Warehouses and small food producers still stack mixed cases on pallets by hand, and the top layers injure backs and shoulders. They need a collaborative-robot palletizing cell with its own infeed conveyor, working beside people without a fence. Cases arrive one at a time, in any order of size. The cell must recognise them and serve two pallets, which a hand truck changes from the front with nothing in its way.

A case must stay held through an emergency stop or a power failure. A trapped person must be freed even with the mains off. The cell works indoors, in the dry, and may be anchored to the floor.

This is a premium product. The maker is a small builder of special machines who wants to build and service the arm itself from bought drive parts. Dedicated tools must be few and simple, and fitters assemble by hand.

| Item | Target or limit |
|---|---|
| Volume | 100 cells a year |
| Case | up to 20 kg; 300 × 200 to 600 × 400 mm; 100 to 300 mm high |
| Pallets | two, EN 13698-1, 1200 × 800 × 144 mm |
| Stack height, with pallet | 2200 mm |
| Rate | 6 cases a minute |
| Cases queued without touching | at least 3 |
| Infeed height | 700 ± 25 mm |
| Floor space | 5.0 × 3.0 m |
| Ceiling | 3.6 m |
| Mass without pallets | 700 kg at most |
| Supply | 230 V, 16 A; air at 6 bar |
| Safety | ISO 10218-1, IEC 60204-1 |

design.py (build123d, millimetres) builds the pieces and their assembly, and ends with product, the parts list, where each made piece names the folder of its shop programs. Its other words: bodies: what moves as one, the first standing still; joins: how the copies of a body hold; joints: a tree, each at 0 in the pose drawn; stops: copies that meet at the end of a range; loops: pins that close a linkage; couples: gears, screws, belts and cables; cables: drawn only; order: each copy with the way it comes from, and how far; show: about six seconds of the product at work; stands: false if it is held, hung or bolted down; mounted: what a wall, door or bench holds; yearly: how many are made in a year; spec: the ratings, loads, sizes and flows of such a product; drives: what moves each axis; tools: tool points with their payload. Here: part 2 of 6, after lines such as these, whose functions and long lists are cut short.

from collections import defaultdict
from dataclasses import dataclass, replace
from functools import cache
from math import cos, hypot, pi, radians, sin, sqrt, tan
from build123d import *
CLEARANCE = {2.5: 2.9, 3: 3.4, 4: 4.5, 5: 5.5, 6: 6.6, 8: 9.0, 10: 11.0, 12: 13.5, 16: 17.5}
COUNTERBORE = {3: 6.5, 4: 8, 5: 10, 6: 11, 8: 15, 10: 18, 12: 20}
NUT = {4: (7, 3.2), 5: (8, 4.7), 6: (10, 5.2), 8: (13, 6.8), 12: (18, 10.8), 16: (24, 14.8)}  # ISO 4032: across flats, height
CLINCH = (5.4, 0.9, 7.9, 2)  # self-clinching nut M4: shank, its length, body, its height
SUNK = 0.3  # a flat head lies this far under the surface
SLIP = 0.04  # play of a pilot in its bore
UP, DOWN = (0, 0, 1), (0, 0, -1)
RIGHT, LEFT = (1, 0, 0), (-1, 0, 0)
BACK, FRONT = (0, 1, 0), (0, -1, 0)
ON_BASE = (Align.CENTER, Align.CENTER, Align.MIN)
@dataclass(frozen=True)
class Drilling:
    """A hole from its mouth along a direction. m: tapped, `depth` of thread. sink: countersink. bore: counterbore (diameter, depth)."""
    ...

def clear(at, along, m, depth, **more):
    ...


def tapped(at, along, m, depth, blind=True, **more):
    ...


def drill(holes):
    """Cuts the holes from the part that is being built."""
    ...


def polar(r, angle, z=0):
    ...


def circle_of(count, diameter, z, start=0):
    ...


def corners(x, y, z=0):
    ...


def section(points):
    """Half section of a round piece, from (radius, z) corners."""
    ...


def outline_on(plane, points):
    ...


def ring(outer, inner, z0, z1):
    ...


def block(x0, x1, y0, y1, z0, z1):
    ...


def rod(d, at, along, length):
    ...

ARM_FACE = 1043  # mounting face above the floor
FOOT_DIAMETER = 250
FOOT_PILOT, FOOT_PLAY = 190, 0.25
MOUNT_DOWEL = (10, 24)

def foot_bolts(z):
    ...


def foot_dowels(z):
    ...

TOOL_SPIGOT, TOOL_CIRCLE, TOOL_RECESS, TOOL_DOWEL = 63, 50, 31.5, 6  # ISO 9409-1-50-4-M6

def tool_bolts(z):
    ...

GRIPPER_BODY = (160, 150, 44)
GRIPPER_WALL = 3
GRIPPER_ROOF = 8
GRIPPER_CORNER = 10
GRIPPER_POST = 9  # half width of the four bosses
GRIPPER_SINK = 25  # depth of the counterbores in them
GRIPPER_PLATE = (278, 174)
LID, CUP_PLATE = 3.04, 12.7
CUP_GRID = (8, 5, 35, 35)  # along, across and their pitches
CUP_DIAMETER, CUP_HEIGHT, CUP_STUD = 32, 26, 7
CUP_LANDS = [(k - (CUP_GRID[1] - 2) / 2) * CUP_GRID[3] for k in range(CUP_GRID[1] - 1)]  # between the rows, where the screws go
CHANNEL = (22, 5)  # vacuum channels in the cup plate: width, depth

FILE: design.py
CHANNEL_CROSS = 0
EJECTOR = (84, 30, 24)
EJECTOR_Y = CUP_LANDS[-1]
EJECTOR_BOLTS = 34
VACUUM_PORT = 10
GRIPPER_LEAD = (-70.5, 6)  # where the ejector's cable comes through the roof, and its hole
PORT_RING, PORT_GROOVE = (12, 2), (2.6, 1.55)  # O-ring under the ejector; width and depth of its groove
GRIPPER_BOLTS = (GRIPPER_BODY[0] / 2 - GRIPPER_POST + 1, CUP_LANDS[-1])
PLATE_BOLTS = [(x, y) for x in (-125, 125) for y in CUP_LANDS]


def cup_spots(z=0):
    n, k, px, py = CUP_GRID
    return [((i - (n - 1) / 2) * px, (r - (k - 1) / 2) * py, z) for i in range(n) for r in range(k)]


def gripper_room():
    """The pocket in the body, between the four bosses."""
    x, y, boss = GRIPPER_BODY[0] / 2 - GRIPPER_WALL, GRIPPER_BODY[1] / 2 - GRIPPER_WALL, GRIPPER_BOLTS[1]
    with BuildSketch() as room:
        RectangleRounded(2 * (GRIPPER_BOLTS[0] - GRIPPER_POST), 2 * y, 8.5)
        RectangleRounded(2 * x, 2 * (boss - GRIPPER_POST), 8.5)
    return room.sketch


def gripper_body_holes():
    return ([clear(p, DOWN, 6, GRIPPER_ROOF) for p in tool_bolts(0)] + [Drilling((TOOL_CIRCLE / 2, 0, 0), DOWN, TOOL_DOWEL + 0.1, GRIPPER_ROOF), Drilling((0, 0, 0), DOWN, 22, GRIPPER_ROOF)]
            + [Drilling((GRIPPER_LEAD[0], 0, 0), DOWN, GRIPPER_LEAD[1], GRIPPER_ROOF)]
            + [clear(p, DOWN, 5, GRIPPER_BODY[2], bore=(COUNTERBORE[5], GRIPPER_SINK)) for p in corners(*GRIPPER_BOLTS)]
            + [Drilling((x, GRIPPER_BODY[1] / 2, -GRIPPER_BODY[2] + 14), FRONT, 8, GRIPPER_WALL) for x in (-16, 0, 16)])  # the ejector's exhaust


@cache
def make_gripper_body():
    width, depth, height = GRIPPER_BODY
    with BuildPart() as body:
        with BuildSketch():
            RectangleRounded(width, depth, GRIPPER_CORNER)
        extrude(amount=-height)
        extrude(Pos(0, 0, -height) * gripper_room(), height - GRIPPER_ROOF, mode=Mode.SUBTRACT)
        drill(gripper_body_holes())
    return body.part


def plate_bolts(z):
    return [(x, y, z) for x, y in PLATE_BOLTS] + corners(*GRIPPER_BOLTS, z) + [(x, EJECTOR_Y, z) for x in (-EJECTOR_BOLTS, EJECTOR_BOLTS)]


def lid_holes(thickness):
    return [clear(p, UP, 5, thickness) for p in plate_bolts(0)] + [Drilling((CHANNEL_CROSS, EJECTOR_Y, 0), UP, VACUUM_PORT, thickness)]


@cache
def make_gripper_lid(thickness):
    """The lid over the vacuum channels; the gasket under it has the same outline."""
    with BuildPart() as lid:
        with BuildSketch():
            RectangleRounded(*GRIPPER_PLATE, GRIPPER_CORNER)
        extrude(amount=thickness)
        drill(lid_holes(thickness))
    return lid.part


def channel_lines():
    n, k, px, py = CUP_GRID
    x, y = (n - 1) / 2 * px, (k - 1) / 2 * py
    return [((-x, r * py - y), (x, r * py - y)) for r in range(k)] + [((CHANNEL_CROSS, -y), (CHANNEL_CROSS, y))]


def cup_plate_holes():
    return [tapped(p, UP, 8, CUP_PLATE - CHANNEL[1], blind=False) for p in cup_spots()] + [tapped(p, DOWN, 5, CUP_PLATE, blind=False) for p in plate_bolts(CUP_PLATE)]


@cache
def make_cup_plate():
    with BuildPart() as plate:
        with BuildSketch():
            RectangleRounded(*GRIPPER_PLATE, GRIPPER_CORNER)
        extrude(amount=CUP_PLATE)
        with BuildSketch(Plane.XY.offset(CUP_PLATE)):
            for a, b in channel_lines():
                SlotCenterPoint(((a[0] + b[0]) / 2, (a[1] + b[1]) / 2), b, CHANNEL[0])
        extrude(amount=-CHANNEL[1], mode=Mode.SUBTRACT)
        drill(cup_plate_holes())
    return plate.part


@cache
def make_cup():
    r, h = CUP_DIAMETER / 2, CUP_HEIGHT
    with BuildPart() as cup:
        revolve(section([(2, CUP_STUD), (4, CUP_STUD), (4, 0), (9, 0), (9, -5), (r - 1, -8), (10, -12), (r - 1, -16), (10, -20), (r, -h), (r - 2, -h),
                         (7.5, -20), (r - 4, -16), (7.5, -12), (r - 4, -8.5), (2, -6)]), Axis.Z)
    return cup.part


@cache
def make_ejector():
    """Two-stage ejector with its supply valve, blow-off valve and vacuum switch"""
    length, width, height = EJECTOR
    with BuildPart() as ejector:
        Box(length, width, 8, align=ON_BASE)
        Box(length - 30, width, height, align=ON_BASE)
        add(rod(VACUUM_PORT, (0, 0, 0), UP, 14), mode=Mode.SUBTRACT)
        add(rod(8, (0, 0, 12), BACK, width), mode=Mode.SUBTRACT)
        revolve(ring(PORT_RING[0] + 2 * PORT_GROOVE[0], PORT_RING[0], 0, PORT_GROOVE[1]), Axis.Z, mode=Mode.SUBTRACT)
        drill([clear((x, 0, 0), UP, 5, 8) for x in (-EJECTOR_BOLTS, EJECTOR_BOLTS)])
    return ejector.part


# ---------------------------------------------------------------- sheet metal and stock sections


@dataclass(frozen=True)
class Panel:
    """A flat face of a sheet piece. Corners are (x, y) or (x, y, radius); holes and reamed holes (x, y, d); taps (x, y, thread)."""

    outline: tuple
    holes: tuple = ()
    taps: tuple = ()
    windows: tuple = ()
    flanges: tuple = ()
    reamed: tuple = ()


@dataclass(frozen=True)
class Flange:
    """Bent from the edge whose middle is `at`, which looks along `way`. Its panel's y runs on from the bend."""

    at: tuple
    way: float
    width: float
    angle: float
    panel: Panel


@dataclass(frozen=True)
class Sheet:
    t: float
    panel: Panel
    radius: float = 0


def oblong(x0, x1, y0, y1, near=0, far=None):
    far = near if far is None else far
    return ((x0, y0, near), (x1, y0, near), (x1, y1, far), (x0, y1, far))


def tab(width, length, radius=0, **more):
    return Panel(oblong(-width / 2, width / 2, 0, length, 0, radius), **more)


def cornered(points):
    """A face from corners, each rounded if it has a radius."""
    face = Face(Wire.make_polygon([p[:2] for p in points]))
    for x, y, radius in (p for p in points if len(p) > 2 and p[2]):
        face = face.fillet_2d(radius, [face.vertices().sort_by_distance((x, y, 0))[0]])
    return face


def bend_frames(sheet, flange):
    """The frame at the start of a bend, the bend's axis in it, and the frame of the flange beyond."""
    start = Pos(*flange.at) * Rot(0, 0, flange.way - 90)
    z = sheet.t + sheet.radius if flange.angle > 0 else -sheet.radius
    return start, Axis((0, 0, z), RIGHT if flange.angle > 0 else LEFT), start * Pos(0, 0, z) * Rot(flange.angle, 0, 0) * Pos(0, 0, -z)


def panels(sheet, panel=None, frame=Location()):
    panel = panel or sheet.panel
    yield panel, frame
    for flange in panel.flanges:
        yield from panels(sheet, flange.panel, frame * bend_frames(sheet, flange)[2])


def sheet_drillings(sheet):
    return ([tapped(Plane(frame).from_local_coords((x, y, 0)), Plane(frame).z_dir, m, sheet.t, blind=False) for panel, frame in panels(sheet) for x, y, m in panel.taps]
            + [Drilling((x, y, 0), UP, d, sheet.t, reamed=True) for x, y, d in sheet.panel.reamed])


@cache
def make_sheet(sheet):
    with BuildPart() as piece:
        for panel, frame in panels(sheet):
            with BuildSketch(Plane(frame)):
                add(cornered(panel.outline))
                for x, y, d in panel.holes:
                    with Locations((x, y)):
                        Circle(d / 2, mode=Mode.SUBTRACT)
                for window in panel.windows:
                    add(cornered(window), mode=Mode.SUBTRACT)
            extrude(amount=sheet.t, dir=Plane(frame).z_dir)
            for flange in panel.flanges:
                start, axis, _ = bend_frames(sheet, flange)
                edge = outline_on(Plane.XZ, [p[:2] for p in oblong(-flange.width / 2, flange.width / 2, 0, sheet.t)])
                add(frame * start * Solid.revolve(edge, abs(flange.angle), axis))
        if holes := sheet_drillings(sheet):
            drill(holes)
    return piece.part


TRAY_SHEET, TRAY_RADIUS, TRAY_RELIEF = 1.9, 2, 2
TRAY_EDGE = TRAY_SHEET + TRAY_RADIUS


def tray(width, length, height, floor=None, **walls):
    """An open box by its outside sizes. The holes of a wall (east, north, west, south) count their y from the floor's underside."""
    x, y, n, flanges = width / 2 - TRAY_EDGE, length / 2 - TRAY_EDGE, TRAY_RELIEF, []
    for name, at, way, span in (("east", (x, 0), 0, y), ("north", (0, y), 90, x), ("west", (-x, 0), 180, y), ("south", (0, -y), 270, x)):
        cuts = {key: tuple((u, v - TRAY_EDGE, size) for u, v, size in spots) for key, spots in walls.get(name, {}).items()}
        flanges.append(Flange(at, way, 2 * (span - n), 90, tab(2 * (span - n), height - TRAY_EDGE, **cuts)))
    outline = ((x, n - y), (x, y - n), (x - n, y - n), (x - n, y), (n - x, y), (n - x, y - n), (-x, y - n), (-x, n - y), (n - x, n - y), (n - x, -y), (x - n, -y), (x - n, n - y))
    return Sheet(TRAY_SHEET, Panel(outline, flanges=tuple(flanges), **(floor or {})), TRAY_RADIUS)


@dataclass(frozen=True)
class Bar:
    """A sawn length along z: "rect", "box" or "channel", w along x and h along y."""

    kind: str
    w: float
    h: float
    length: float
    wall: float = 0
    holes: tuple = ()


@cache
def make_bar(bar):
    with BuildPart() as piece:
        with BuildSketch():
            if bar.kind == "box":
                RectangleRounded(bar.w, bar.h, 1.5 * bar.wall)
                RectangleRounded(bar.w - 2 * bar.wall, bar.h - 2 * bar.wall, 0.5 * bar.wall, mode=Mode.SUBTRACT)
            elif bar.kind == "channel":
                Rectangle(bar.w, bar.h, align=(Align.CENTER, Align.MIN))
                with Locations((0, bar.wall)):
                    Rectangle(bar.w - 2 * bar.wall, bar.h, align=(Align.CENTER, Align.MIN), mode=Mode.SUBTRACT)
            else:
                Rectangle(bar.w, bar.h)
        extrude(amount=bar.length)
        if bar.holes:
            drill(bar.holes)
    return piece.part


# ---------------------------------------------------------------- base

BASE_FRONT, BASE_BACK = -845, 725
RAIL_X, RAIL_TOP = 323, 150
DECK_Z = 130
CROSS_Y = (-100, 100)  # the two cross tubes under the column
RAIL = Bar("box", 63.5, 101.6, BASE_BACK - BASE_FRONT, 4.76)
INSIDE = RAIL_X - RAIL.w / 2
CROSS = Bar("box", 50.8, 76.2, 2 * INSIDE, 7.94)
CROSS_Z = DECK_Z - CROSS.w / 2
END_BOLTS = 58  # the mast and the gantry's tie are bolted to the end tubes
TIE_BOLTS = 220
END_CROSS = replace(CROSS, holes=tuple(tapped((0, CROSS.h / 2, INSIDE + x), FRONT, 8, CROSS.wall, blind=False) for x in (-TIE_BOLTS, -END_BOLTS, END_BOLTS, TIE_BOLTS)))
RAIL_CAP = Sheet(4.76, Panel(oblong(-RAIL.w / 2 + 1, RAIL.w / 2 - 1, -RAIL.h / 2 + 1, RAIL.h / 2 - 1, 6), holes=((0, 30, 5),)))
LUG_Z, LUG_HOLE = 56, 38
REAR_FOOT_Y = 695  # the rear lugs point outward, behind the pallets, where a spanner and a drill reach the feet
LUG = Sheet(15.88, Panel(((-30, 0), (30, 0), (24, 24), (24, 72, 16), (-24, 72, 16), (-24, 24)), taps=((0, LUG_HOLE, 16),)))  # waisted, to clear the foot's anchors
FOOT_CAP = (44, 64)
DECK_PLATE = 4.76
SPINE = (130, -800, 700, 19.05)  # half width, front, back, thickness
SPINE_TOP = DECK_Z + DECK_PLATE + SPINE[3]
COLUMN_BOLTS = (106, 66)
SPINE_DOWELS = [(x, 0) for x in (-COLUMN_BOLTS[0], COLUMN_BOLTS[0])]
SPINE_HOLE = (0, -770, 32)  # the spine's front end is welded to the deck through it
CABINET_BOLTS = [(x, y) for x in (-90, 50) for y in (-650, -250)]
BASE_GROMMETS = ((-20, -450), (0, 325))  # cables drop under the deck here
CABLE_HOLE = 50
ENTRY_GRIP, ENTRY_PITCH, ENTRY_TIGHT = 10, 8.5, 0.4  # length and pitch of a cable entry's holes, and its oversize in the sheet
ENTRY_CORNER = (-14.5, -14.5)  # a hole of the cabinet's entry that lies off that pitch
BASE_EARTH = (-70, 345)  # the earth wire's screw
DECK_SCREWS = (110, 520)  # four holes under the spine, through which the deck is held on the mill
CABLE_DROPS = tuple((x, y, CABLE_HOLE) for x, y in BASE_GROMMETS)
DECK = Sheet(DECK_PLATE, Panel(oblong(-INSIDE, INSIDE, BASE_FRONT, BASE_BACK), holes=(*CABLE_DROPS, *[(x, y, CLEARANCE[6]) for x, y, _ in corners(*DECK_SCREWS)])))
SPINE_PLATE = Sheet(SPINE[3], Panel(oblong(-SPINE[0], SPINE[0], SPINE[1], SPINE[2], 10), holes=(*CABLE_DROPS, SPINE_HOLE), reamed=tuple((*p, MOUNT_DOWEL[0]) for p in SPINE_DOWELS),
                                    taps=tuple([(x, y, 10) for x, y, _ in corners(*COLUMN_BOLTS)] + [(x, y, 8) for x, y in CABINET_BOLTS] + [(*BASE_EARTH, 6)])))
BASE_FOOT, GANTRY_FOOT = (16, 84, 126), (12, 76, 110)  # thread, pad, height


@cache
def make_levelling_foot(m, pad, height):
    with BuildPart() as foot:
        revolve(section([(0, 0), (pad / 2, 0), (pad / 2, 10), (0.3 * pad, 22), (m, 26), (m, 28), (0, 28)]), Axis.Z)
        with BuildSketch(Plane.XY.offset(28)):
            RegularPolygon(0.75 * m, 6, major_radius=False)
        extrude(amount=10)
        Cylinder(m / 2, height, align=ON_BASE)
        drill([clear((k * (pad / 2 - 9), 0, 0), UP, 8, 24) for k in (-1, 1)])  # for the floor anchors
    return foot.part


@cache
def make_foot_cap():
    """A dome that is pushed over a foot's stud and grips its lock nut."""
    (d, height), m = FOOT_CAP, BASE_FOOT[0]
    with BuildPart() as cap:
        Cylinder(d / 2, height, align=ON_BASE)
        fillet(cap.edges().sort_by(Axis.Z)[-1], d / 2 - 2)
        with BuildSketch():
            RegularPolygon((NUT[m][0] - SLIP) / 2, 6, major_radius=False)
        extrude(amount=height - 8, mode=Mode.SUBTRACT)
    return cap.part


# ---------------------------------------------------------------- lifting column

COLUMN_FOOT = (250, 190, 19.05)
COLUMN_Z = SPINE_TOP + COLUMN_FOOT[2]
STROKE = 450  # of each stage
RISER_HEIGHT, RISER_DIAMETER = 78, 196
TOP_THICKNESS = 19.05
TOP_Z = ARM_FACE - RISER_HEIGHT - TOP_THICKNESS
STAGE_END, STAGE_GUIDE = 30, 40  # thickness of a tube's closed end; length of the guide in its mouth
STAGE_GAP, STAGE_PLAY = 3, 0.05  # a side, between two tubes and at their guides
COLUMN_DOWEL_AT = 45  # of the two dowels in each of its ends
CHAIN_SIZE = (38, 55, 3)  # height, width, wall
CHAIN_PITCH, CHAIN_PIN = 48, 10
CHAIN_BEND, CHAIN_PLAY = 30, 3  # degrees at each pin
CHAIN_LINKS = (10, 6, 11)  # in the fixed run, the loop and the moving run
CHAIN_X, CHAIN_LOOP_Z = -47, 350
CHAIN_RUNS = (CHAIN_X, CHAIN_X + CHAIN_PITCH / sin(radians(CHAIN_BEND / 2)))
CHAIN_ENDS = (CHAIN_LOOP_Z + CHAIN_LINKS[0] * CHAIN_PITCH, CHAIN_LOOP_Z + CHAIN_LINKS[2] * CHAIN_PITCH)
CHAIN_BOLTS = (27, 44)  # from the pin of an end bracket


@dataclass(frozen=True)
class Stage:
    """A tube of the bought lifting column: across flats, corner cut, and the heights of its ends. Its spindles, motors and preloaded guides stay undrawn"""

    flats: float
    cut: float
    z0: float
    z1: float


STAGES = OUTER_STAGE, MIDDLE_STAGE, INNER_STAGE = Stage(164, 5, COLUMN_Z, 885), Stage(146, 20, COLUMN_Z + STAGE_END, 903), Stage(128, 28, COLUMN_Z + 2 * STAGE_END, TOP_Z)
OUTER_BOLTS, INNER_BOLTS = 65, 44  # four M10 in each end of the column
CHAIN_BLOCK_BOLTS, CHAIN_END_BOLTS = [[z + bolt for bolt in CHAIN_BOLTS] for z in CHAIN_ENDS]
CHAIN_BLOCK = Bar("rect", 38.1, 25.4, CHAIN_BOLTS[1] + 10, holes=tuple(clear((0, -12.7, z), BACK, 6, 25.4) for z in CHAIN_BOLTS))
CHAIN_Y = OUTER_STAGE.flats / 2 + CHAIN_BLOCK.h
CHAIN_ARM_BOLTS = (15, 62)
CHAIN_ARM = Sheet(6.35, Panel(((0, -10, 4), (95, -10, 8), (118, -68, 4), (160, -68, 4), (160, 9, 4), (0, 9, 4)), holes=tuple((x, 0, CLEARANCE[6]) for x in CHAIN_ARM_BOLTS),
                              taps=tuple((CHAIN_RUNS[1], z - TOP_Z - TOP_THICKNESS / 2, 6) for z in CHAIN_END_BOLTS)))
TOP_PLATE = 2 * (CHAIN_Y - CHAIN_ARM.t)
RISER_BOLTS, RISER_FLOOR, RISER_FLANGE, RISER_BORE = (6, 146), 12, 16, 172
RISER_SOCKET, ARM_PLUG = (25, 50, 36), (44, 46)  # the arm's connector: thread, angle, height; its diameter and length


def stage_outline(stage, z, grown=0):
    a = stage.flats / 2 + grown
    b = stage.flats / 2 - stage.cut + grown * tan(pi / 8)
    return outline_on(Plane.XY.offset(z), [(a, -b), (a, b), (b, a), (-b, a), (-a, b), (-a, -b), (-b, -a), (b, -a)])


def column_dowels(z):
    return [(0, y, z) for y in (-COLUMN_DOWEL_AT, COLUMN_DOWEL_AT)]


def riser_dowels(z):
    return circle_of(2, RISER_BOLTS[1], z, 90)


def stage_holes(stage):
    if stage is MIDDLE_STAGE:
        return []
    bolts, z, way = (OUTER_BOLTS, 0, UP) if stage is OUTER_STAGE else (INNER_BOLTS, stage.z1 - stage.z0, DOWN)
    holes = [tapped(p, way, 10, 20) for p in corners(bolts, bolts, z)] + [Drilling(p, way, MOUNT_DOWEL[0], MOUNT_DOWEL[1] / 2 + 2) for p in column_dowels(z)]
    if stage is OUTER_STAGE:
        holes += [tapped((CHAIN_RUNS[0], stage.flats / 2, z - stage.z0), FRONT, 6, 8.5, blind=False) for z in CHAIN_BLOCK_BOLTS]
    return holes


@cache
def make_stage(stage):
    """At the end of its stroke the collar at its foot meets the guide in the mouth of the tube round it."""
    k, length = STAGES.index(stage), stage.z1 - stage.z0
    with BuildPart() as tube:
        extrude(stage_outline(stage, 0), length, dir=UP)
        if stage is not OUTER_STAGE:
            extrude(stage_outline(stage, 0, STAGE_GAP - STAGE_PLAY), STAGES[k - 1].z1 - STAGE_GUIDE - STROKE - stage.z0, dir=UP)
        if stage is INNER_STAGE:
            extrude(stage_outline(stage, STAGE_END, -2 * STAGE_GAP), length - 2 * STAGE_END, dir=UP, mode=Mode.SUBTRACT)
        else:
            extrude(stage_outline(STAGES[k + 1], STAGE_END, STAGE_GAP), length - STAGE_END - STAGE_GUIDE, dir=UP, mode=Mode.SUBTRACT)
            extrude(stage_outline(STAGES[k + 1], STAGE_END, STAGE_PLAY), length, dir=UP, mode=Mode.SUBTRACT)
        if holes := stage_holes(stage):
            drill(holes)
    return tube.part


@dataclass(frozen=True)
class Plate:
    """A milled plate that stands on z = 0."""

    t: float
    outline: tuple
    holes: tuple


COLUMN_PLATE = Plate(COLUMN_FOOT[2], oblong(-COLUMN_FOOT[0] / 2, COLUMN_FOOT[0] / 2, -COLUMN_FOOT[1] / 2, COLUMN_FOOT[1] / 2, 10), tuple(
    [clear(p, UP, 10, COLUMN_FOOT[2]) for p in corners(*COLUMN_BOLTS)]
    + [clear(p, UP, 10, COLUMN_FOOT[2], bore=(COUNTERBORE[10], 11)) for p in corners(OUTER_BOLTS, OUTER_BOLTS)]
    + [Drilling(p, UP, MOUNT_DOWEL[0], COLUMN_FOOT[2], reamed=True) for p in column_dowels(0) + [(*p, 0) for p in SPINE_DOWELS]]))
HEAD_PLATE = Plate(TOP_THICKNESS, oblong(-TOP_PLATE / 2, TOP_PLATE / 2, -TOP_PLATE / 2, TOP_PLATE / 2, 28), tuple(
    [clear(p, DOWN, 10, TOP_THICKNESS, bore=(COUNTERBORE[10], 11)) for p in corners(INNER_BOLTS, INNER_BOLTS, TOP_THICKNESS)]
    + [Drilling(p, DOWN, MOUNT_DOWEL[0], TOP_THICKNESS, reamed=True) for p in column_dowels(TOP_THICKNESS) + riser_dowels(TOP_THICKNESS)]
    + [tapped(p, DOWN, 10, TOP_THICKNESS, blind=False) for p in circle_of(*RISER_BOLTS, TOP_THICKNESS)]
    + [tapped((x, TOP_PLATE / 2, TOP_THICKNESS / 2), FRONT, 6, 12) for x in CHAIN_ARM_BOLTS]))


@cache
def make_plate(plate):
    with BuildPart() as piece:
        extrude(cornered(plate.outline), plate.t, dir=UP)
        drill(plate.holes)
    return piece.part


def riser_profile():
    r, body, bore, pilot, top = FOOT_DIAMETER / 2 - 2, RISER_DIAMETER / 2, RISER_BORE / 2, (FOOT_PILOT - FOOT_PLAY) / 2, RISER_HEIGHT
    return [(55, RISER_FLOOR), (55, 0), (body - 1, 0), (body, 1), (body, top - RISER_FLANGE - 3), (body + 3, top - RISER_FLANGE), (r - 1, top - RISER_FLANGE), (r, top - RISER_FLANGE + 1),
            (r, top), (pilot, top), (pilot, top + 4), (pilot - 1, top + 5), (bore, top + 5), (bore, RISER_FLOOR)]


def riser_holes():
    thread, angle, z = RISER_SOCKET
    return ([clear(p, UP, 10, RISER_FLOOR) for p in circle_of(*RISER_BOLTS, 0)] + [tapped(p, DOWN, 10, RISER_FLANGE + 3, blind=False) for p in foot_bolts(RISER_HEIGHT)]
            + [Drilling(p, UP, MOUNT_DOWEL[0], RISER_FLOOR, reamed=True) for p in riser_dowels(0)] + [Drilling(p, DOWN, MOUNT_DOWEL[0], RISER_FLANGE, reamed=True) for p in foot_dowels(RISER_HEIGHT)]
            + [Drilling(polar(RISER_DIAMETER / 2, angle, z), polar(-1, angle), thread - 1.5, 16, thread, 1.5, bore=(ARM_PLUG[0] + 1, 3))])


@cache
def make_riser():
    """Its two clamping faces are masked before it is coated, as are those of the column's plates and of the spine."""
    with BuildPart() as riser:
        revolve(section(riser_profile()), Axis.Z)
        drill(riser_holes())
    return riser.part


@cache
def make_chain_link(inner, end=False):
    """Two side plates and two cross bars, from the pin at the origin along x. An end bracket has bolt holes in place of its second pin."""
    height, width, wall = CHAIN_SIZE
    inset, pins = (wall + 0.2) * inner, [0, CHAIN_PITCH][:2 - end]
    with BuildPart() as link:
        with BuildSketch(Plane.XY.offset(inset)):
            SlotCenterPoint((CHAIN_PITCH / 2, 0), (0, 0), height)
        extrude(amount=width - 2 * inset)
        add(block(-height, CHAIN_PITCH + height, -height, height, inset + wall, width - inset - wall), mode=Mode.SUBTRACT)
        add([block(CHAIN_PITCH / 2 - 11, CHAIN_PITCH / 2 + 11, y, y + wall, inset, width - inset) for y in (-height / 2, height / 2 - wall)])
        if inner:
            add([rod(CHAIN_PIN, (x, 0, z), UP, inset) for x in pins for z in (0.2, width - inset - 0.2)])
        else:
            add([rod(CHAIN_PIN + 0.2, (x, 0, 0), UP, width) for x in pins], mode=Mode.SUBTRACT)
        if end:
            drill([clear((x, 0, width), DOWN, 6, width, bore=(12, width - wall)) for x in CHAIN_BOLTS])
    return link.part


# ---------------------------------------------------------------- cabinet and controller box

CABINET = (500, 596, 245)  # along y, high, deep; its door looks to +x
CABINET_AT = (-125, -450)
PLINTH = Bar("rect", 38.1, 6.35, 200, holes=tuple(clear((0, -3.175, x + 120), BACK, 8, 6.35) for x in (-90, 50)))
CABINET_Z = SPINE_TOP + PLINTH.h + CABINET[1] / 2
LIP, LIP_SCREW = 26, 16
LID_PLAY = 0.3  # a side, all round the door and the lid, before both faces are coated
DOOR_SCREWS = 230
DIN_RAIL, DIN_BOLTS, DIN_ROWS = (35, 7.5, 450), 216, (150, -90)  # EN 60715
FAN_AT, OUTLET_AT = (190, 115), (-225, 95)  # on the front wall: above the middle, from the back
FAN, FAN_HOLE, FAN_BOLTS = (124, 14), 96, 50
ISOLATOR_AT = (-92, 108)
SERVICE_AT, SERVICE = ((-102, 195), (-148, 195)), (44, 28)  # two sockets under flaps: their places, width and depth
PANEL_HOLE = 22.5
CABINET_FRAME, DOOR_GASKET = 20, (12, 3)  # width of the rim; width and thickness of the foam on it, which the door squeezes to 2
GLANDS_AT = ((66, 150), (18, 100), (18, 150))
GLAND = 16
EARTH_STUD, CABINET_EARTH, DOOR_EARTH = 5, (215, 60), (215, -60)
DIN_STUDS = [(x, y) for x in (-DIN_BOLTS, DIN_BOLTS) for y in DIN_ROWS]
DOOR_NUTS = [(u, CABINET[2] - LIP_SCREW + TRAY_SHEET) for u in (-DOOR_SCREWS, DOOR_SCREWS)]
FAN_NUTS = [(u + k * FAN_BOLTS, v + k * FAN_BOLTS) for u, v in (FAN_AT, OUTLET_AT) for k in (-1, 1)]
CABINET_INSIDE, CABINET_WALL = CABINET[1] - 2 * TRAY_SHEET, CABINET[2] - TRAY_SHEET
REAR_HOLES = tuple((*at, CLINCH[0]) for at in DOOR_NUTS)
FRONT_HOLES = (*REAR_HOLES, *[(*at, FAN_HOLE) for at in (FAN_AT, OUTLET_AT)], *[(*at, CLINCH[0]) for at in FAN_NUTS], *[(*at, PANEL_HOLE) for at in (ISOLATOR_AT, *SERVICE_AT)],
               *[(*at, GLAND + 0.3) for at in GLANDS_AT])
CABINET_BODY = Sheet(TRAY_SHEET, Panel(  # back and two walls; roof, floor and rim are welded on with closed seams
    oblong(TRAY_EDGE - CABINET[0] / 2, CABINET[0] / 2 - TRAY_EDGE, -CABINET_INSIDE / 2, CABINET_INSIDE / 2), holes=(*[(*at, 4) for at in DIN_STUDS], (*CABINET_EARTH, EARTH_STUD)),
    flanges=tuple(Flange((k * (CABINET[0] / 2 - TRAY_EDGE), 0), 90 - 90 * k, CABINET_INSIDE, 90, tab(CABINET_INSIDE, CABINET_WALL - TRAY_EDGE, holes=tuple((u, v - TRAY_EDGE, d) for u, v, d in holes)))
                  for k, holes in ((1, REAR_HOLES), (-1, FRONT_HOLES)))), TRAY_RADIUS)
CABINET_ROOF = Sheet(TRAY_SHEET, Panel(oblong(-CABINET[0] / 2, CABINET[0] / 2, 0, CABINET_WALL, TRAY_EDGE, 0)))

CABINET_FLOOR = Sheet(TRAY_SHEET, replace(CABINET_ROOF.panel, holes=(
    *[(y - CABINET_AT[1], x - CABINET_AT[0], CLEARANCE[8]) for x, y in CABINET_BOLTS], (0, BASE_GROMMETS[0][0] - CABINET_AT[0], CABLE_HOLE))))


def round_the_door(inset, radius=0):
    return oblong(inset - CABINET[0] / 2, CABINET[0] / 2 - inset, inset - CABINET[1] / 2, CABINET[1] / 2 - inset, radius)


CABINET_RIM = Sheet(TRAY_SHEET, Panel(round_the_door(0), windows=(round_the_door(CABINET_FRAME, 6),)))
LID_OVER = 2 * (TRAY_SHEET + LID_PLAY)
LID_RISE = TRAY_EDGE - TRAY_SHEET  # the lid's bends stand clear of the rim
DOOR_LIP = {"holes": tuple((u, LIP_SCREW + LID_RISE, CLEARANCE[4]) for u in (-DOOR_SCREWS, DOOR_SCREWS))}
CABINET_DOOR = tray(CABINET[0] + LID_OVER, CABINET[1] + LID_OVER, LIP, east=DOOR_LIP, west=DOOR_LIP, floor={"holes": ((*DOOR_EARTH, EARTH_STUD),)})
DIN_GEAR = {  # width, height, depth, row, place along the rail
    "Breaker": (36, 86, 70, 0, -165), "Contactor": (45, 78, 86, 0, -110), "Safety controller": (68, 100, 114, 0, -40), "24 V supply": (86, 125, 128, 0, 50),
    "Terminal strip": (70, 50, 42, 0, 145), "Vision computer": (230, 170, 90, 1, -65), "Drive contactor": (45, 90, 100, 1, 76), "Network switch": (56, 135, 105, 1, 130),
    "Standby supply": (49, 124, 117, 1, 184)}

BOX = (220, 480, 262)
BOX_Y, BOX_Z = 445, 322
HOOP_Y, HOOP_ROD, HOOP_BEND = (275, 570), 12.7, 20
HOOP_FOOT, HOOP_TOP, HOOP_STUB, HOOP_BOLTS = 120, 95, 35, 19
BOX_SCREWS = 190
BOX_EARTH, LID_EARTH = (-70, -130), (-70, -100)  # earth studs
HANDLE = (120, 42, 18)
HANDLE_Y = 520
BOX_GEAR = {  # x, y, z sizes and place
    "48 V supply": (64, 278, 178, -66, 80), "Arm controller": (70, 200, 190, 63, 119), "Lift driver": (70, 90, 120, 63, -60),
    "Arm contactor": (64, 60, 110, -66, -170), "Fuse block": (70, 90, 60, 63, -170)}
GEAR_BOLTS = 0.3  # of a unit's length, each way from its middle
BOX_OUTLET = (-78, 200)  # where the cables leave the front wall
BOX_VENTS = tuple(oblong(u - 4, u + 4, v, v + 90, 3.5) for u in range(-90, 91, 15) for v in (20, 122))  # in the rear wall
BOX_INLETS = tuple(oblong(-24, 20, v - 4, v + 4, 3.5) for v in (*range(-75, 100, 15), *range(150, 220, 15)))  # in the floor
BOX_INSIDE = BOX[0] - 2 * TRAY_SHEET
BOX_BODY = Sheet(TRAY_SHEET, Panel(  # floor and ends; the sides are welded on
    oblong(-BOX_INSIDE / 2, BOX_INSIDE / 2, TRAY_EDGE - BOX[1] / 2, BOX[1] / 2 - TRAY_EDGE),
    holes=(*[(x, y - BOX_Y, CLEARANCE[5]) for x in (-HOOP_BOLTS, HOOP_BOLTS) for y in HOOP_Y], (0, BASE_GROMMETS[1][1] - BOX_Y, CABLE_HOLE), (*BOX_EARTH, EARTH_STUD),
           *[(x, y + k * GEAR_BOLTS * length, CLEARANCE[4]) for _, length, _, x, y in BOX_GEAR.values() for k in (-1, 1)]), windows=BOX_INLETS,
    flanges=tuple(Flange((0, k * (BOX[1] / 2 - TRAY_EDGE)), 90 * k, BOX_INSIDE, 90, tab(BOX_INSIDE, BOX[2] - TRAY_EDGE, **cuts))
                  for k, cuts in ((1, {"windows": BOX_VENTS}), (-1, {"holes": ((-BOX_OUTLET[0], BOX_OUTLET[1] - TRAY_EDGE, CABLE_HOLE),)})))), TRAY_RADIUS)
BOX_NUTS = [(u, BOX[2] - LIP_SCREW + TRAY_SHEET) for u in (-BOX_SCREWS, BOX_SCREWS)]
BOX_SIDE = Sheet(TRAY_SHEET, Panel(oblong(-BOX[1] / 2, BOX[1] / 2, 0, BOX[2], TRAY_EDGE, 0), holes=tuple((u, v, CLINCH[0]) for u, v in BOX_NUTS)))
BOX_LIP = {"holes": tuple((u, LIP_SCREW + LID_RISE, CLEARANCE[4]) for u in (-BOX_SCREWS, BOX_SCREWS))}
BOX_LID = tray(BOX[0] + LID_OVER, BOX[1] + LID_OVER, LIP, east=BOX_LIP, west=BOX_LIP,
               floor={"holes": (*[(x, HANDLE_Y - BOX_Y, CLEARANCE[5]) for x in (-HANDLE[0] / 2, HANDLE[0] / 2)], (*LID_EARTH, EARTH_STUD))})


@cache
def make_door_gasket():
    width, thickness = DOOR_GASKET
    inset = (CABINET_FRAME - width) / 2
    with BuildPart() as gasket:
        with BuildSketch():
            add(cornered(round_the_door(inset, width + 2)))
            add(cornered(round_the_door(inset + width, 2)), mode=Mode.SUBTRACT)
        extrude(amount=thickness)
    return gasket.part


def hoop_corners():
    top = BOX_Z - SPINE_TOP - HOOP_ROD / 2
    return [(-HOOP_FOOT, 0, 0), (-HOOP_FOOT, 0, HOOP_STUB), (-HOOP_TOP, 0, top), (HOOP_TOP, 0, top), (HOOP_FOOT, 0, HOOP_STUB), (HOOP_FOOT, 0, 0)]


def hoop_holes():
    return [tapped((x, 0, BOX_Z - SPINE_TOP), DOWN, 5, HOOP_ROD, blind=False) for x in (-HOOP_BOLTS, HOOP_BOLTS)]


@cache
def make_hoop():
    with BuildPart() as hoop:
        with BuildLine() as path:
            FilletPolyline(*hoop_corners(), radius=HOOP_BEND)
        with BuildSketch(Plane((-HOOP_FOOT, 0, 0))):
            Circle(HOOP_ROD / 2)
        sweep(path=path.line)
        drill(hoop_holes())
    return hoop.part


HANDLE_THREADS = [tapped((x, 0, 0), UP, 5, 12) for x in (-HANDLE[0] / 2, HANDLE[0] / 2)]


@cache
def make_handle():
    span, height, width = HANDLE
    with BuildPart() as handle:
        extrude(Plane.XZ.location * cornered(oblong(-span / 2 - 8, span / 2 + 8, 0, height, 0, 20)), width / 2, both=True)
        extrude(Plane.XZ.location * cornered(oblong(-span / 2 + 8, span / 2 - 8, 0, height - 12, 0, 10)), width / 2, both=True, mode=Mode.SUBTRACT)
        drill(HANDLE_THREADS)
    return handle.part


def unit_threads(length):
    return [tapped((0, k * GEAR_BOLTS * length, 0), UP, 4, 8) for k in (-1, 1)]


@cache
def make_box_unit(width, length, height):
    """A finned unit that is screwed to the floor of the controller box"""
    with BuildPart() as unit:
        Box(width, length, height, align=ON_BASE)
        with Locations((0, length / 4, height)):
            with GridLocations(10, 1, int(width / 10) - 1, 1):
                Box(5, length / 2.2, 16, mode=Mode.SUBTRACT)
        drill(unit_threads(length))
    return unit.part


@cache
def make_din_rail():
    width, height, length = DIN_RAIL
    with BuildPart() as rail:
        Box(length, 27, height, align=ON_BASE)
        add(block(-length / 2, length / 2, -width / 2, width / 2, height - 1, height))
        add(block(-length / 2, length / 2, -12.5, 12.5, 1, height), mode=Mode.SUBTRACT)
        drill([clear((x, 0, 0), UP, 4, 1) for x in (-DIN_BOLTS, DIN_BOLTS)])
    return rail.part


@cache
def make_din_unit(width, height, depth):
    """Its clip grips the rail's two lips; terminals lie on the steps at its top and bottom."""
    with BuildPart() as unit:
        add(block(-width / 2, width / 2, -height / 2, height / 2, 2, 0.7 * depth))
        add(block(-width / 2, width / 2, -0.3 * height, 0.3 * height, 2, depth))
        add(block(-width, width, -DIN_RAIL[0] / 2, DIN_RAIL[0] / 2, DIN_RAIL[1] - 1, DIN_RAIL[1]), mode=Mode.SUBTRACT)
        add(block(-width, width, -15, 15, 0, DIN_RAIL[1]), mode=Mode.SUBTRACT)
    return unit.part


@cache
def make_filter(fan):
    """A louvred filter on the cabinet's wall, with a fan behind it or without."""
    with BuildPart() as unit:
        with BuildSketch():
            RectangleRounded(FAN[0], FAN[0], 5)
        extrude(amount=FAN[1])
        add(rod(FAN_HOLE - 2, (0, 0, 0), DOWN, 40 if fan else 6))
        add(rod(FAN_HOLE - 8, (0, 0, 4), DOWN, 50), mode=Mode.SUBTRACT)
        with Locations((0, 0, 4)):
            with GridLocations(11, 1, 8, 1):
                Box(6, 84, FAN[1], align=ON_BASE, mode=Mode.SUBTRACT)
        drill([clear((k * FAN_BOLTS, k * FAN_BOLTS, FAN[1]), DOWN, 4, FAN[1], bore=(8, FAN[1] - 6)) for k in (-1, 1)])
    return unit.part


@cache
def make_isolator():
    with BuildPart() as switch:
        with BuildSketch():
            RectangleRounded(48, 48, 5)
        extrude(amount=8)
        Cylinder(19, 16, align=ON_BASE)
        Box(44, 10, 32, align=ON_BASE)
        add(rod(PANEL_HOLE, (0, 0, 0), DOWN, 45))
    return switch.part


@cache
def make_service_socket():
    """A data socket for the service laptop, under a sprung flap."""
    width, depth = SERVICE
    with BuildPart() as socket:
        with BuildSketch():
            RectangleRounded(width, width, 4)
        extrude(amount=depth)
        fillet(socket.edges().group_by(Axis.Z)[-1], 2)
        add(rod(PANEL_HOLE, (0, 0, 0), DOWN, 25))
    return socket.part


@cache
def make_gland():
    with BuildPart() as gland:
        revolve(section([(5, -8), (GLAND / 2, -8), (GLAND / 2, 0), (10.5, 0), (10.5, 19), (7.5, 25), (5, 25)]), Axis.Z)
    return gland.part


@cache
def make_grommet(hole, wall):
    """Lines a cable hole whose mouth is at z = 0"""
    with BuildPart() as grommet:
        revolve(ring(hole + 3, hole - 2.4, -wall - 2, 2), Axis.Z)
        revolve(ring(hole + 4, hole, -wall, 0), Axis.Z, mode=Mode.SUBTRACT)
        fillet([e for k in (0, -1) for e in grommet.edges().filter_by(GeomType.CIRCLE).group_by(Axis.Z)[k]], 0.8)
    return grommet.part


def make_cable_entry(ways):
    """A split rubber insert for a sheet's cable hole. It closes the hole against fingers and grips each cable"""
    with BuildPart() as entry:
        revolve(ring(CABLE_HOLE + 3, 0, -TRAY_SHEET - 2, 2), Axis.Z)
        revolve(ring(CABLE_HOLE + 4, CABLE_HOLE + ENTRY_TIGHT, -TRAY_SHEET, 0), Axis.Z, mode=Mode.SUBTRACT)
        Cylinder(CABLE_HOLE / 2 - 1, ENTRY_GRIP, rotation=(180, 0, 0), align=ON_BASE)
        add([rod(d, (x, y, 2), DOWN, ENTRY_GRIP + 2) for x, y, d in ways], mode=Mode.SUBTRACT)
    return entry.part


GLAND_NUT = [Drilling((0, 0, 0), UP, GLAND - 1.5, 5, GLAND, 1.5)]


@cache
def make_gland_nut():
    with BuildPart() as nut:
        with BuildSketch():
            RegularPolygon(11, 6, major_radius=False)
        extrude(amount=5)
        drill(GLAND_NUT)
    return nut.part


# ---------------------------------------------------------------- operator's mast

MAST_SIZE, MAST_WALL, MAST_TOP = 63.5, 7.94, 1440
MAST_FLANGE = Sheet(12.7, Panel(oblong(-76, 76, -25, 25, 6), holes=tuple((x, 0, CLEARANCE[8]) for x in (-END_BOLTS, END_BOLTS))))
MAST_BACK = BASE_FRONT - MAST_FLANGE.t
MAST_Y, MAST_FRONT = MAST_BACK - MAST_SIZE / 2, MAST_BACK - MAST_SIZE
MAST_FOOT = Sheet(9.53, Panel(oblong(-70, 70, -70, 70, 69), holes=((-52, 0, 11), (52, 0, 11), (0, 0, 12))))
RADAR_Z, RADAR_BOLTS = 205, 18
REGULATOR_AT, REGULATOR_BOLTS = (-42, 455), (-5, 14)
STATION_BOLTS = (578, 845, 1040)
SCREEN_BOLTS = (1395, 1424)
POST_BOLTS = (1180, 1360)
MAST_PORTS, MAST_INLET, MAST_HOLE = (300, 890, 1215), 48, 32  # cable holes in its side and in its back
MAST = Bar("box", MAST_SIZE, MAST_SIZE, MAST_TOP - MAST_FOOT.t, MAST_WALL, tuple(
    [tapped((0, -MAST_SIZE / 2, z - MAST_FOOT.t), BACK, 8, MAST_WALL, blind=False) for z in (RADAR_Z - RADAR_BOLTS, RADAR_Z + RADAR_BOLTS, *STATION_BOLTS, *SCREEN_BOLTS)]
    + [tapped((REGULATOR_BOLTS[0], -MAST_SIZE / 2, REGULATOR_AT[1] + k * REGULATOR_BOLTS[1] - MAST_FOOT.t), BACK, 6, MAST_WALL, blind=False) for k in (-1, 1)]
    + [tapped((0, MAST_SIZE / 2, z - MAST_FOOT.t), FRONT, 8, MAST_WALL, blind=False) for z in POST_BOLTS]
    + [Drilling((MAST_SIZE / 2, 0, z - MAST_FOOT.t), LEFT, MAST_HOLE, MAST_WALL) for z in MAST_PORTS] + [Drilling((0, MAST_SIZE / 2, MAST_INLET - MAST_FOOT.t), FRONT, MAST_HOLE, MAST_WALL)]))
LAMP_X, LAMP_THREAD = 78, 20
LAMP_BOX = Bar("box", 50.8, MAST_SIZE, 210, 4.76, tuple(
    [Drilling((25.4, 0, 105 + x), LEFT, LAMP_THREAD - 1.5, 4.76, LAMP_THREAD, 1.5) for x in (-LAMP_X, LAMP_X)] + [Drilling((-25.4, 0, 105), RIGHT, 32, 4.76)]))
LAMP_BOX_CAP = Sheet(4.76, Panel(oblong(-24.4, 24.4, 1 - MAST_SIZE / 2, MAST_SIZE / 2 - 1, 6)))

SCREEN = (532, 342, 42)
SCREEN_GLASS = (490, 280)
SCREEN_CLIPS = ((1, 52, 24), (-1, 75, 50))  # a pair on its upper and on its lower edge: place and width
SCREEN_TILT, VESA = 18, 50  # VESA MIS-D 100
SCREEN_BRIDGE, SCREEN_DROP = 19, 112  # flat lengths of the bracket's level step and of the face down to the screen's middle
VESA_HOLE = 5
SCREEN_BRACKET_Z, SCREEN_NECK = 1381, 110  # the neck bears a hand's push at the screen's edge
SCREEN_FACE = ((SCREEN_NECK / 2, 0), (SCREEN_NECK / 2, 20), (VESA + 12, SCREEN_DROP - VESA - 12, 6), (VESA + 12, SCREEN_DROP + VESA + 12, 6))
SCREEN_BRACKET = Sheet(4.76, Panel(oblong(-SCREEN_NECK / 2, SCREEN_NECK / 2, 0, 55, 0, 6), holes=tuple((0, z - SCREEN_BRACKET_Z, CLEARANCE[8]) for z in SCREEN_BOLTS), flanges=(
    Flange((0, 0), 270, SCREEN_NECK, 90, tab(SCREEN_NECK, SCREEN_BRIDGE, flanges=(Flange((0, SCREEN_BRIDGE), 90, SCREEN_NECK, SCREEN_TILT - 90, Panel(
        (*SCREEN_FACE, *[(-x, *rest) for x, *rest in SCREEN_FACE[::-1]]),
        holes=(*[(x, SCREEN_DROP + y, VESA_HOLE) for x, y, _ in corners(VESA, VESA)],))),))),)), 5)
SCREEN_THREADS = [tapped(p, UP, 4, 10) for p in corners(VESA, VESA)]

PENDANT, PENDANT_AT, PENDANT_GLASS = (296, 228, 40), (-36, 710), (268, 168)
BUTTON_BOX, BUTTON_BOX_AT = (148, 228, 76), (97, 964)
BUTTONS = {"Blue button": ((-30, 74), (30, 74)), "Black button": ((-30, -24),), "Release button": ((-30, 26),), "Selector": ((30, 26),), "Green button": ((30, -24),), "Stop button": ((0, -74),)}
PENDANT_STOP, PENDANT_KEY = (122, 94), (84, 94)
PENDANT_THREADS = [tapped(p, UP, 5, 12) for p in corners(100, 60)[::3]] + [Drilling((*PENDANT_STOP, PENDANT[2]), DOWN, 20.5, 30, 22, 1.5)]
BUTTON_BOX_THREADS = ([tapped((BUTTON_BOX[0] / 2 - 10, y, 0), UP, 5, 12) for y in (10 - BUTTON_BOX[1] / 2, BUTTON_BOX[1] / 2 - 10)]
                      + [Drilling((x, y, BUTTON_BOX[2]), DOWN, 20.5, 4, 22, 1.5) for spots in BUTTONS.values() for x, y in spots])
STATION_PLATE = Sheet(3.04, Panel(
    ((-160, 615, 8), (-18, 615, 4), (-18, 562, 6), (18, 562, 6), (18, 615, 4), (90, 615, 8), (90, 800, 8), (168, 852, 4), (168, 1078, 4), (22, 1078), (-22, 1078, 4), (-22, 800, 8), (-160, 800, 8)),
    holes=(*[(0, z, CLEARANCE[8]) for z in STATION_BOLTS], (BUTTON_BOX_AT[0], MAST_PORTS[1], MAST_HOLE),
           *[(x + h.at[0], z + h.at[1], CLEARANCE[5]) for (x, z), threads in ((PENDANT_AT, PENDANT_THREADS), (BUTTON_BOX_AT, BUTTON_BOX_THREADS)) for h in threads[:2]])))


@cache
def make_screen():
    with BuildPart() as screen:
        with BuildSketch():
            RectangleRounded(SCREEN[0] - 60, SCREEN[1] - 60, 12)
        with BuildSketch(Plane.XY.offset(SCREEN[2] - 24)):
            RectangleRounded(*SCREEN[:2], 12)
        loft()
        extrude(screen.faces().sort_by(Axis.Z)[-1], 24)
        with Locations((0, 0, SCREEN[2])):
            Box(*SCREEN_GLASS, 4, mode=Mode.SUBTRACT)
        for edge, x, width in SCREEN_CLIPS:
            with Locations(*[(k * x, edge * SCREEN[1] / 2, SCREEN[2] - 10) for k in (-1, 1)]):
                Box(width, 12, 16)
        drill(SCREEN_THREADS)
    return screen.part


@cache
def make_glass(width, height):
    with BuildPart() as glass:
        Box(width, height, 2, align=ON_BASE)
    return glass.part


PENDANT_GLASS_Y = -10


@cache
def make_pendant():
    with BuildPart() as pendant:
        with BuildSketch():
            RectangleRounded(*PENDANT[:2], 16)
        extrude(amount=PENDANT[2])
        fillet(pendant.edges().group_by(Axis.Z)[-1], 5)
        with Locations((0, PENDANT_GLASS_Y, PENDANT[2])):
            Box(*PENDANT_GLASS, 4, mode=Mode.SUBTRACT)
        drill(PENDANT_THREADS)
    return pendant.part


@cache
def make_pendant_key():
    with BuildPart() as key:
        Cylinder(6, 5, align=ON_BASE)
        fillet(key.edges().sort_by(Axis.Z)[-1], 1.5)
    return key.part


@cache
def make_button_box():
    width, height, depth = BUTTON_BOX
    with BuildPart() as box:
        with BuildSketch():
            RectangleRounded(width, height, 6)
        extrude(amount=depth)
        with BuildSketch():
            RectangleRounded(width - 8, height - 8, 2)
            with Locations(*corners(width / 2 - 10, height / 2 - 10)):
                Rectangle(16, 16, mode=Mode.SUBTRACT)
        extrude(amount=depth - 4, mode=Mode.SUBTRACT)
        drill(BUTTON_BOX_THREADS)
    return box.part


@cache
def make_button(kind):
    """A 22 mm operator (IEC 60947-5-1) with its contact block. Its ring nut is drawn as a thread in the box"""
    head = {"flush": [(15, 9), (12, 11), (12, 13), (0, 13)], "selector": [(15, 9), (0, 9)], "mushroom": [(15, 8), (9, 10), (9, 16), (19, 17), (19, 24), (12, 29), (0, 30)]}[kind]
    with BuildPart() as button:
        revolve(section([(0, -28), (11, -28), (11, 0), (15, 0), *head]), Axis.Z)
        if kind == "selector":
            Box(8, 26, 24, rotation=(0, 0, 35), align=ON_BASE)
    return button.part


@cache
def make_lamp_base():
    with BuildPart() as base:
        revolve(section([(0, -14), (LAMP_THREAD / 2, -14), (LAMP_THREAD / 2, 0), (23, 0), (26, 26), (0, 26)]), Axis.Z)
    return base.part


@cache
def make_lamp_lens():
    with BuildPart() as lens:
        with Locations((0, 0, 26)):
            Cylinder(28, 26, align=ON_BASE)
        fillet(lens.edges().sort_by(Axis.Z)[-1], 16)
    return lens.part


REGULATOR = 42
REGULATOR_THREADS = [Drilling((-REGULATOR / 2, 0, REGULATOR / 2), RIGHT, 11.8, 12, 13.157, 1.337)]  # G1/4


@cache
def make_regulator():
    """Filter regulator; y is up, and it stands off the mast along z."""
    lug = REGULATOR_BOLTS[0] - REGULATOR_AT[0]
    with BuildPart() as unit:
        Box(REGULATOR, 48, REGULATOR, align=ON_BASE)
        add(block(0, lug + 9, -24, 24, 0, 6))
        add([rod(36, (0, 0, REGULATOR / 2), FRONT, 135), rod(10, (0, 0, REGULATOR / 2), FRONT, 155), rod(28, (0, 0, REGULATOR / 2), BACK, 40), rod(30, (0, 0, REGULATOR), UP, 10)])
        drill([*REGULATOR_THREADS, *[clear((lug, k * REGULATOR_BOLTS[1], 0), UP, 6, 6) for k in (-1, 1)]])
    return unit.part


@cache
def make_regulator_knob():
    with BuildPart() as knob:
        add(rod(35, (0, 30, REGULATOR / 2), BACK, 58))
        fillet(knob.edges().sort_by(Axis.Y)[-1], 4)
        add(rod(28, (0, 30, REGULATOR / 2), BACK, 10), mode=Mode.SUBTRACT)
    return knob.part


@cache
def make_air_valve():
    with BuildPart() as valve:
        revolve(section([(4, -10), (6.578, -10), (6.578, 0), (10, 0), (10, 16), (14, 18), (14, 44), (9, 46), (9, 68), (4, 68)]), Axis.Z)
        add(block(-5, 5, 12, 24, 18, 46))
    return valve.part


# ---------------------------------------------------------------- gantry

PROFILE, PROFILE_CORNER, CORE = 45, 3, 10.2
SLOT = [(5, 22.5), (5, 16.5), (10, 16.5), (10, 14.5), (6, 10)]  # half of a 10 mm slot, from the face inward
CORNER_VOID = (16.75, 6.5)
HALF = PROFILE / 2
GANTRY_X, GANTRY_TOP = 1720, 3240
POST_X, FRAME_Y = GANTRY_X - HALF, BASE_BACK + HALF
TIE_Z, BEAM_Z = CROSS_Z, GANTRY_TOP - HALF
POST_FOOT, POST_TOP = TIE_Z - HALF, GANTRY_TOP - PROFILE
FRONT_POST_Z = 1150
SIDE_TOP, SIDE_POST_Y, SIDE_TIES = 2000, 1578, (240, 558)
SIDE_POST_BOLTS = (800, 1700)
BRACE_LEG, SHORT_LEG, DIAGONAL_LEG = 350, 150, 1400
BRACE_GRIP, BRACE_SINK = 19, 18.5
GUSSET = (76, 42, 8, 52)  # leg, width, thickness, its screws from the corner
CAMERA = (385, 80, 66)
PALLET_CAMERA, CONVEYOR_CAMERA_Y = 0.57, 1315  # share of the diagonal; place on the side beam
HANGER_BOLT, HANGER_SPREAD, HANGER_REACH = 54, 11, 52
READER_Z, READER_BOLT = 1485, 72
SLOT_PLATE = Sheet(4.76, Panel(oblong(-20, 20, -20, 20, 3), holes=((0, 0, CLEARANCE[8]),)))  # bridges the slot under a screw's head: 20 MPa on the profile at 20 kN


@dataclass(frozen=True)
class Strut:
    """A length of slotted profile along z. A mitred one is cut at 45 degrees at both ends; its short side is -x."""

    length: float
    holes: tuple = ()
    mitred: bool = False


def through(z):
    return clear((0, HALF, z), FRONT, 8, PROFILE)


def brace(leg):
    length, run = leg * sqrt(2), 55
    ends = [(Vector(0, 0, z), Vector(1, 0, k).normalized()) for z, k in ((0, 1), (length, -1))]
    return Strut(length, tuple(clear(end + way * run, -way, 8, run + 8, bore=(BRACE_SINK + 2.5, run - BRACE_GRIP - SUNK), sink=BRACE_SINK) for end, way in ends), True)


POST = Strut(POST_TOP - POST_FOOT, (tapped((0, 0, 0), UP, 12, 36, blind=False),))
TOP_BEAM = Strut(2 * GANTRY_X)
FLOOR_TIE = Strut(2 * (GANTRY_X - PROFILE), tuple(through(GANTRY_X - PROFILE + x) for x in (-TIE_BOLTS, TIE_BOLTS)))
FRONT_POST = Strut(POST_TOP - FRONT_POST_Z, tuple(through(z - FRONT_POST_Z) for z in POST_BOLTS))
CENTRE_BEAM = Strut(BASE_BACK - MAST_BACK)
SIDE_POST = Strut(SIDE_TOP - POST_FOOT, tuple(through(z - POST_FOOT) for z in SIDE_POST_BOLTS))
REAR_POST = Strut(SIDE_TOP)
SIDE_BEAM = Strut(SIDE_POST_Y - FRAME_Y)
SIDE_TIE = Strut(SIDE_POST_Y - FRAME_Y - 2 * PROFILE)
BRACE, SHORT_BRACE, DIAGONAL = brace(BRACE_LEG), brace(SHORT_LEG), brace(DIAGONAL_LEG)


@cache
def profile_section():
    with BuildSketch() as profile:
        RectangleRounded(PROFILE, PROFILE, PROFILE_CORNER)
        Circle(CORE / 2, mode=Mode.SUBTRACT)
        with PolarLocations(0, 4):
            Polygon(*SLOT[::-1], *[(-x, y) for x, y in SLOT], align=None, mode=Mode.SUBTRACT)
        with Locations(*corners(CORNER_VOID[0], CORNER_VOID[0])):
            Rectangle(CORNER_VOID[1], CORNER_VOID[1], mode=Mode.SUBTRACT)
    return profile.sketch


@cache
def make_strut(strut):
    over = PROFILE * strut.mitred
    with BuildPart() as piece:
        extrude(Pos(0, 0, -over) * profile_section(), strut.length + 2 * over)
        if strut.mitred:
            split(bisect_by=Plane((0, 0, 0), z_dir=(1, 0, 1)))
            split(bisect_by=Plane((0, 0, strut.length), z_dir=(1, 0, -1)))
        if strut.holes:
            drill(strut.holes)
    return piece.part


SLOT_NUT_THREAD = [tapped((0, 0, -3), DOWN, 8, 7.5, blind=False)]


@cache
def make_slot_nut():
    """Its origin lies in the profile's face, with x along the slot."""
    half = [(4.8, -3), (4.8, -6), (9.6, -6), (9.6, -7.8), (7.2, -10.5)]
    with BuildPart() as nut:
        extrude(outline_on(Plane.YZ, half + [(-y, z) for y, z in half[::-1]]), 10, both=True)
        drill(SLOT_NUT_THREAD)
    return nut.part


@cache
def make_gusset():
    leg, width, t, bolt = GUSSET
    with BuildPart() as gusset:
        extrude(outline_on(Plane.XY, [(0, 0), (leg, 0), (leg, t), (t, leg), (0, leg)]), width / 2, both=True)
        add(block(t, leg, t, leg, 4 - width / 2, width / 2 - 4), mode=Mode.SUBTRACT)
        drill([clear((bolt, 0, 0), BACK, 8, t), clear((0, bolt, 0), RIGHT, 8, t)])
    return gusset.part


@cache
def make_end_cap():
    with BuildPart() as cap:
        with BuildSketch():
            RectangleRounded(PROFILE, PROFILE, PROFILE_CORNER)
        extrude(amount=4)
        add(rod(CORE + 0.04, (0, 0, 0), DOWN, 12))
    return cap.part


HANGER_EDGE = 4.76 + 6
HANGER_HALF = ((14, HANGER_EDGE), (14, HANGER_BOLT - 22), (24, HANGER_BOLT - 12, 4), (24, HANGER_BOLT + 12, 4), (14, HANGER_BOLT + 22), (14, 132, 3), (4.5, 132), (4.5, HANGER_BOLT + 24, 4))
HANGER = Sheet(4.76, Panel(  # it hangs on two screws in closed holes; the fork is above the beam
    (*HANGER_HALF, *[(-x, *rest) for x, *rest in HANGER_HALF[::-1]]), holes=tuple((x, HANGER_BOLT, CLEARANCE[8]) for x in (-HANGER_SPREAD, HANGER_SPREAD)), flanges=(
        Flange((0, HANGER_EDGE), 270, 28, 90, tab(28, HANGER_REACH + 14 - HANGER_EDGE, 8, holes=((0, HANGER_REACH - HANGER_EDGE, CLEARANCE[8]),))),)), 6)
CAMERA_THREADS = [tapped((0, 0, 0), DOWN, 8, 14), tapped((0, 0, -CAMERA[2]), UP, 8, 14)]


@cache
def make_camera():
    """A 3D camera: projector off the middle, a lens at each end, all looking down."""
    length, width, height = CAMERA
    half = [(55, 0), (length / 2, -12, 6), (length / 2, -height, 6)]
    with BuildPart() as camera:
        extrude(Plane.XZ.location * cornered(half + [(-p[0], *p[1:]) for p in half[::-1]]), width / 2, both=True)
        with Locations(*[(x, 0, -height) for x in (-155, -60, 155)]):
            Cylinder(20, 6, mode=Mode.SUBTRACT)
        drill(CAMERA_THREADS)
    return camera.part


RADAR, RADAR_OFF = (100, 96, 34), 16
RADAR_BRACKET = Sheet(3.04, Panel(oblong(3 - RADAR[0] / 2, RADAR[0] / 2 - 3, -40, 40), holes=tuple((0, y, CLEARANCE[8]) for y in (-RADAR_BOLTS, RADAR_BOLTS)), flanges=tuple(
    Flange((k * (RADAR[0] / 2 - 3), 0), 90 - 90 * k, 80, 90, tab(80, 40, 20, holes=((0, RADAR_OFF + RADAR[2] / 2 - 6.04, CLEARANCE[6]),))) for k in (-1, 1))), 3)
RADAR_THREADS = [tapped((k * RADAR[0] / 2, 0, RADAR[2] / 2), (-k, 0, 0), 6, 12) for k in (-1, 1)]


@cache
def make_radar():
    with BuildPart() as radar:
        with BuildSketch():
            RectangleRounded(*RADAR[:2], 14)
        extrude(amount=RADAR[2])
        Cylinder(41, RADAR[2] + 28, align=ON_BASE)
        fillet(radar.edges().sort_by(Axis.Z)[-1], 8)
        drill(RADAR_THREADS)
    return radar.part


@cache
def make_code_reader():
    """On its arm; y is up, and it stands off the post along z."""
    with BuildPart() as reader:
        add([block(-15, 15, -14, READER_BOLT + 12, 0, 8), rod(14, (0, -4, 0), UP, 70)])
        extrude(Plane.YZ.location * cornered([(-48, 58, 6), (50, 58, 6), (50, 82, 6), (-48, 122, 10)]), 19, both=True)
        drill([clear((0, READER_BOLT, 0), UP, 8, 8)])
    return reader.part


# ---------------------------------------------------------------- conveyor

CONVEYOR_X, CONVEYOR_Y = -2375, (860, 1520)  # its left end; the inner faces of its two webs
SECTIONS = (1425, 1800)
CHANNEL_Z = 590
CHANNEL_SIZE = (114.3, 31.75, 4.76)
CHANNEL_TOP = CHANNEL_Z + CHANNEL_SIZE[0]
ROLLER_Z, ROLLER_D, ROLLER_PITCH, AXLE = 682, 50, 75, 12
MOTOR_STUD = CHANNEL_SIZE[2] + 13  # the threaded end of a motor roller's axle
ROLLER_SPAN = CONVEYOR_Y[1] - CONVEYOR_Y[0]
GROOVES, GROOVE_ROOT, BELT = (40, 70), 39, 5  # from the rear web
ZONES = (9, 9, 12, 12)  # rollers that one motor roller drives
STAND_INSET, STAND_BOLTS, FLANGE_BOLT, TOP_BOLT = 107, 65, 14, 21
SPLICE_Z, SPLICE_BOLT = 630, 30
GUIDE_BOLTS, PLATE_SCREW = (-780, -255, 255, 780), 185
BACK_HALF = SECTIONS[0] / 4
PLATE_SCREWS = tuple(side * BACK_HALF + k * PLATE_SCREW for side in (-1, 1) for k in (-1, 1))
CARD_Z, CARD_BOLTS = 630, 45
GUIDE_Z = 748
GUIDE, GUIDE_FLARE = (38.1, 6.35), (90, 15, 20)  # height and thickness; length, angle and bend radius of the lead-in at its entry
GUIDE_GAP = 2  # from the end of the section
EYE_HEIGHT, EYE_BOLTS, EYE_BACK, EYE_WINDOW = 16, 15, 17, (290, 12)
EYES = (tuple(SECTIONS[0] / 2 + side * BACK_HALF - EYE_WINDOW[0] for side in (1, -1)), (1230, 580))  # from each section's far end; the last is at the pick
END_BAR_X, END_BAR_BOLTS = 26, 110
BUS_HOLE = (85, 612, 12)  # from each end, its height and its diameter


def section_ends(k):
    return CONVEYOR_X + sum(SECTIONS[:k]), CONVEYOR_X + sum(SECTIONS[:k + 1])


def side_channel(length, top_bolts, eyes):
    """Its x is up, and its flanges point along y."""
    height, _, wall = CHANNEL_SIZE
    up = lambda z: z - CHANNEL_Z - height / 2
    holes = [Drilling((up(ROLLER_Z), 0, ROLLER_PITCH * (k + 0.5)), BACK, AXLE + 0.1, wall) for k in range(length // ROLLER_PITCH)]
    holes += [clear((-height / 2, FLANGE_BOLT, z + k * STAND_BOLTS), RIGHT, 8, wall) for z in (STAND_INSET, length - STAND_INSET) for k in (-1, 1)]
    holes += [clear((up(SPLICE_Z), 0, z), BACK, 8, wall) for z in (SPLICE_BOLT, length - SPLICE_BOLT)]
    holes += [tapped((up(CARD_Z), 0, z + k * CARD_BOLTS), BACK, 4, wall, blind=False) for z in (length / 4, 3 * length / 4) for k in (-1, 1)]
    holes += [Drilling((up(BUS_HOLE[1]), 0, z), BACK, BUS_HOLE[2], wall) for z in (BUS_HOLE[0], length - BUS_HOLE[0])]
    holes += [clear((height / 2, TOP_BOLT, length / 2 + z), LEFT, 6, wall) for z in top_bolts]
    holes += [tapped((height / 2, EYE_BACK, z + k * EYE_BOLTS), LEFT, 4, wall, blind=False) for z in eyes for k in (-1, 1)]
    return Bar("channel", *CHANNEL_SIZE[:2], length, wall, tuple(holes))


END_PLATE_BOLT = SECTIONS[0] / 2 - 30
SHORT_CHANNEL = side_channel(SECTIONS[0], (-END_PLATE_BOLT, *PLATE_SCREWS, END_PLATE_BOLT), EYES[0])
LONG_CHANNEL = side_channel(SECTIONS[1], GUIDE_BOLTS, EYES[1])
LEG_SHEET, LEG_RADIUS = 3.04, 3
LEG_EDGE = LEG_SHEET + LEG_RADIUS
LEG_WIDTH, LEG_HEAD, LEG_FLARE = 96, 178, (495, 556)
LEG_FOOT = Sheet(6.35, Panel(oblong(-95, 95, -32, 32, 6), holes=((-74, 0, 13), (74, 0, 13))))
LEG_HALF = [(LEG_WIDTH / 2 - LEG_EDGE, LEG_FOOT.t), (LEG_WIDTH / 2 - LEG_EDGE, LEG_FLARE[0]), (LEG_WIDTH / 2, LEG_FLARE[0]), (LEG_HEAD / 2, LEG_FLARE[1]), (LEG_HEAD / 2, CHANNEL_Z - LEG_EDGE)]
LEG_SIDE, LEG_LIP = LEG_FLARE[0] - 5 - LEG_FOOT.t, 22
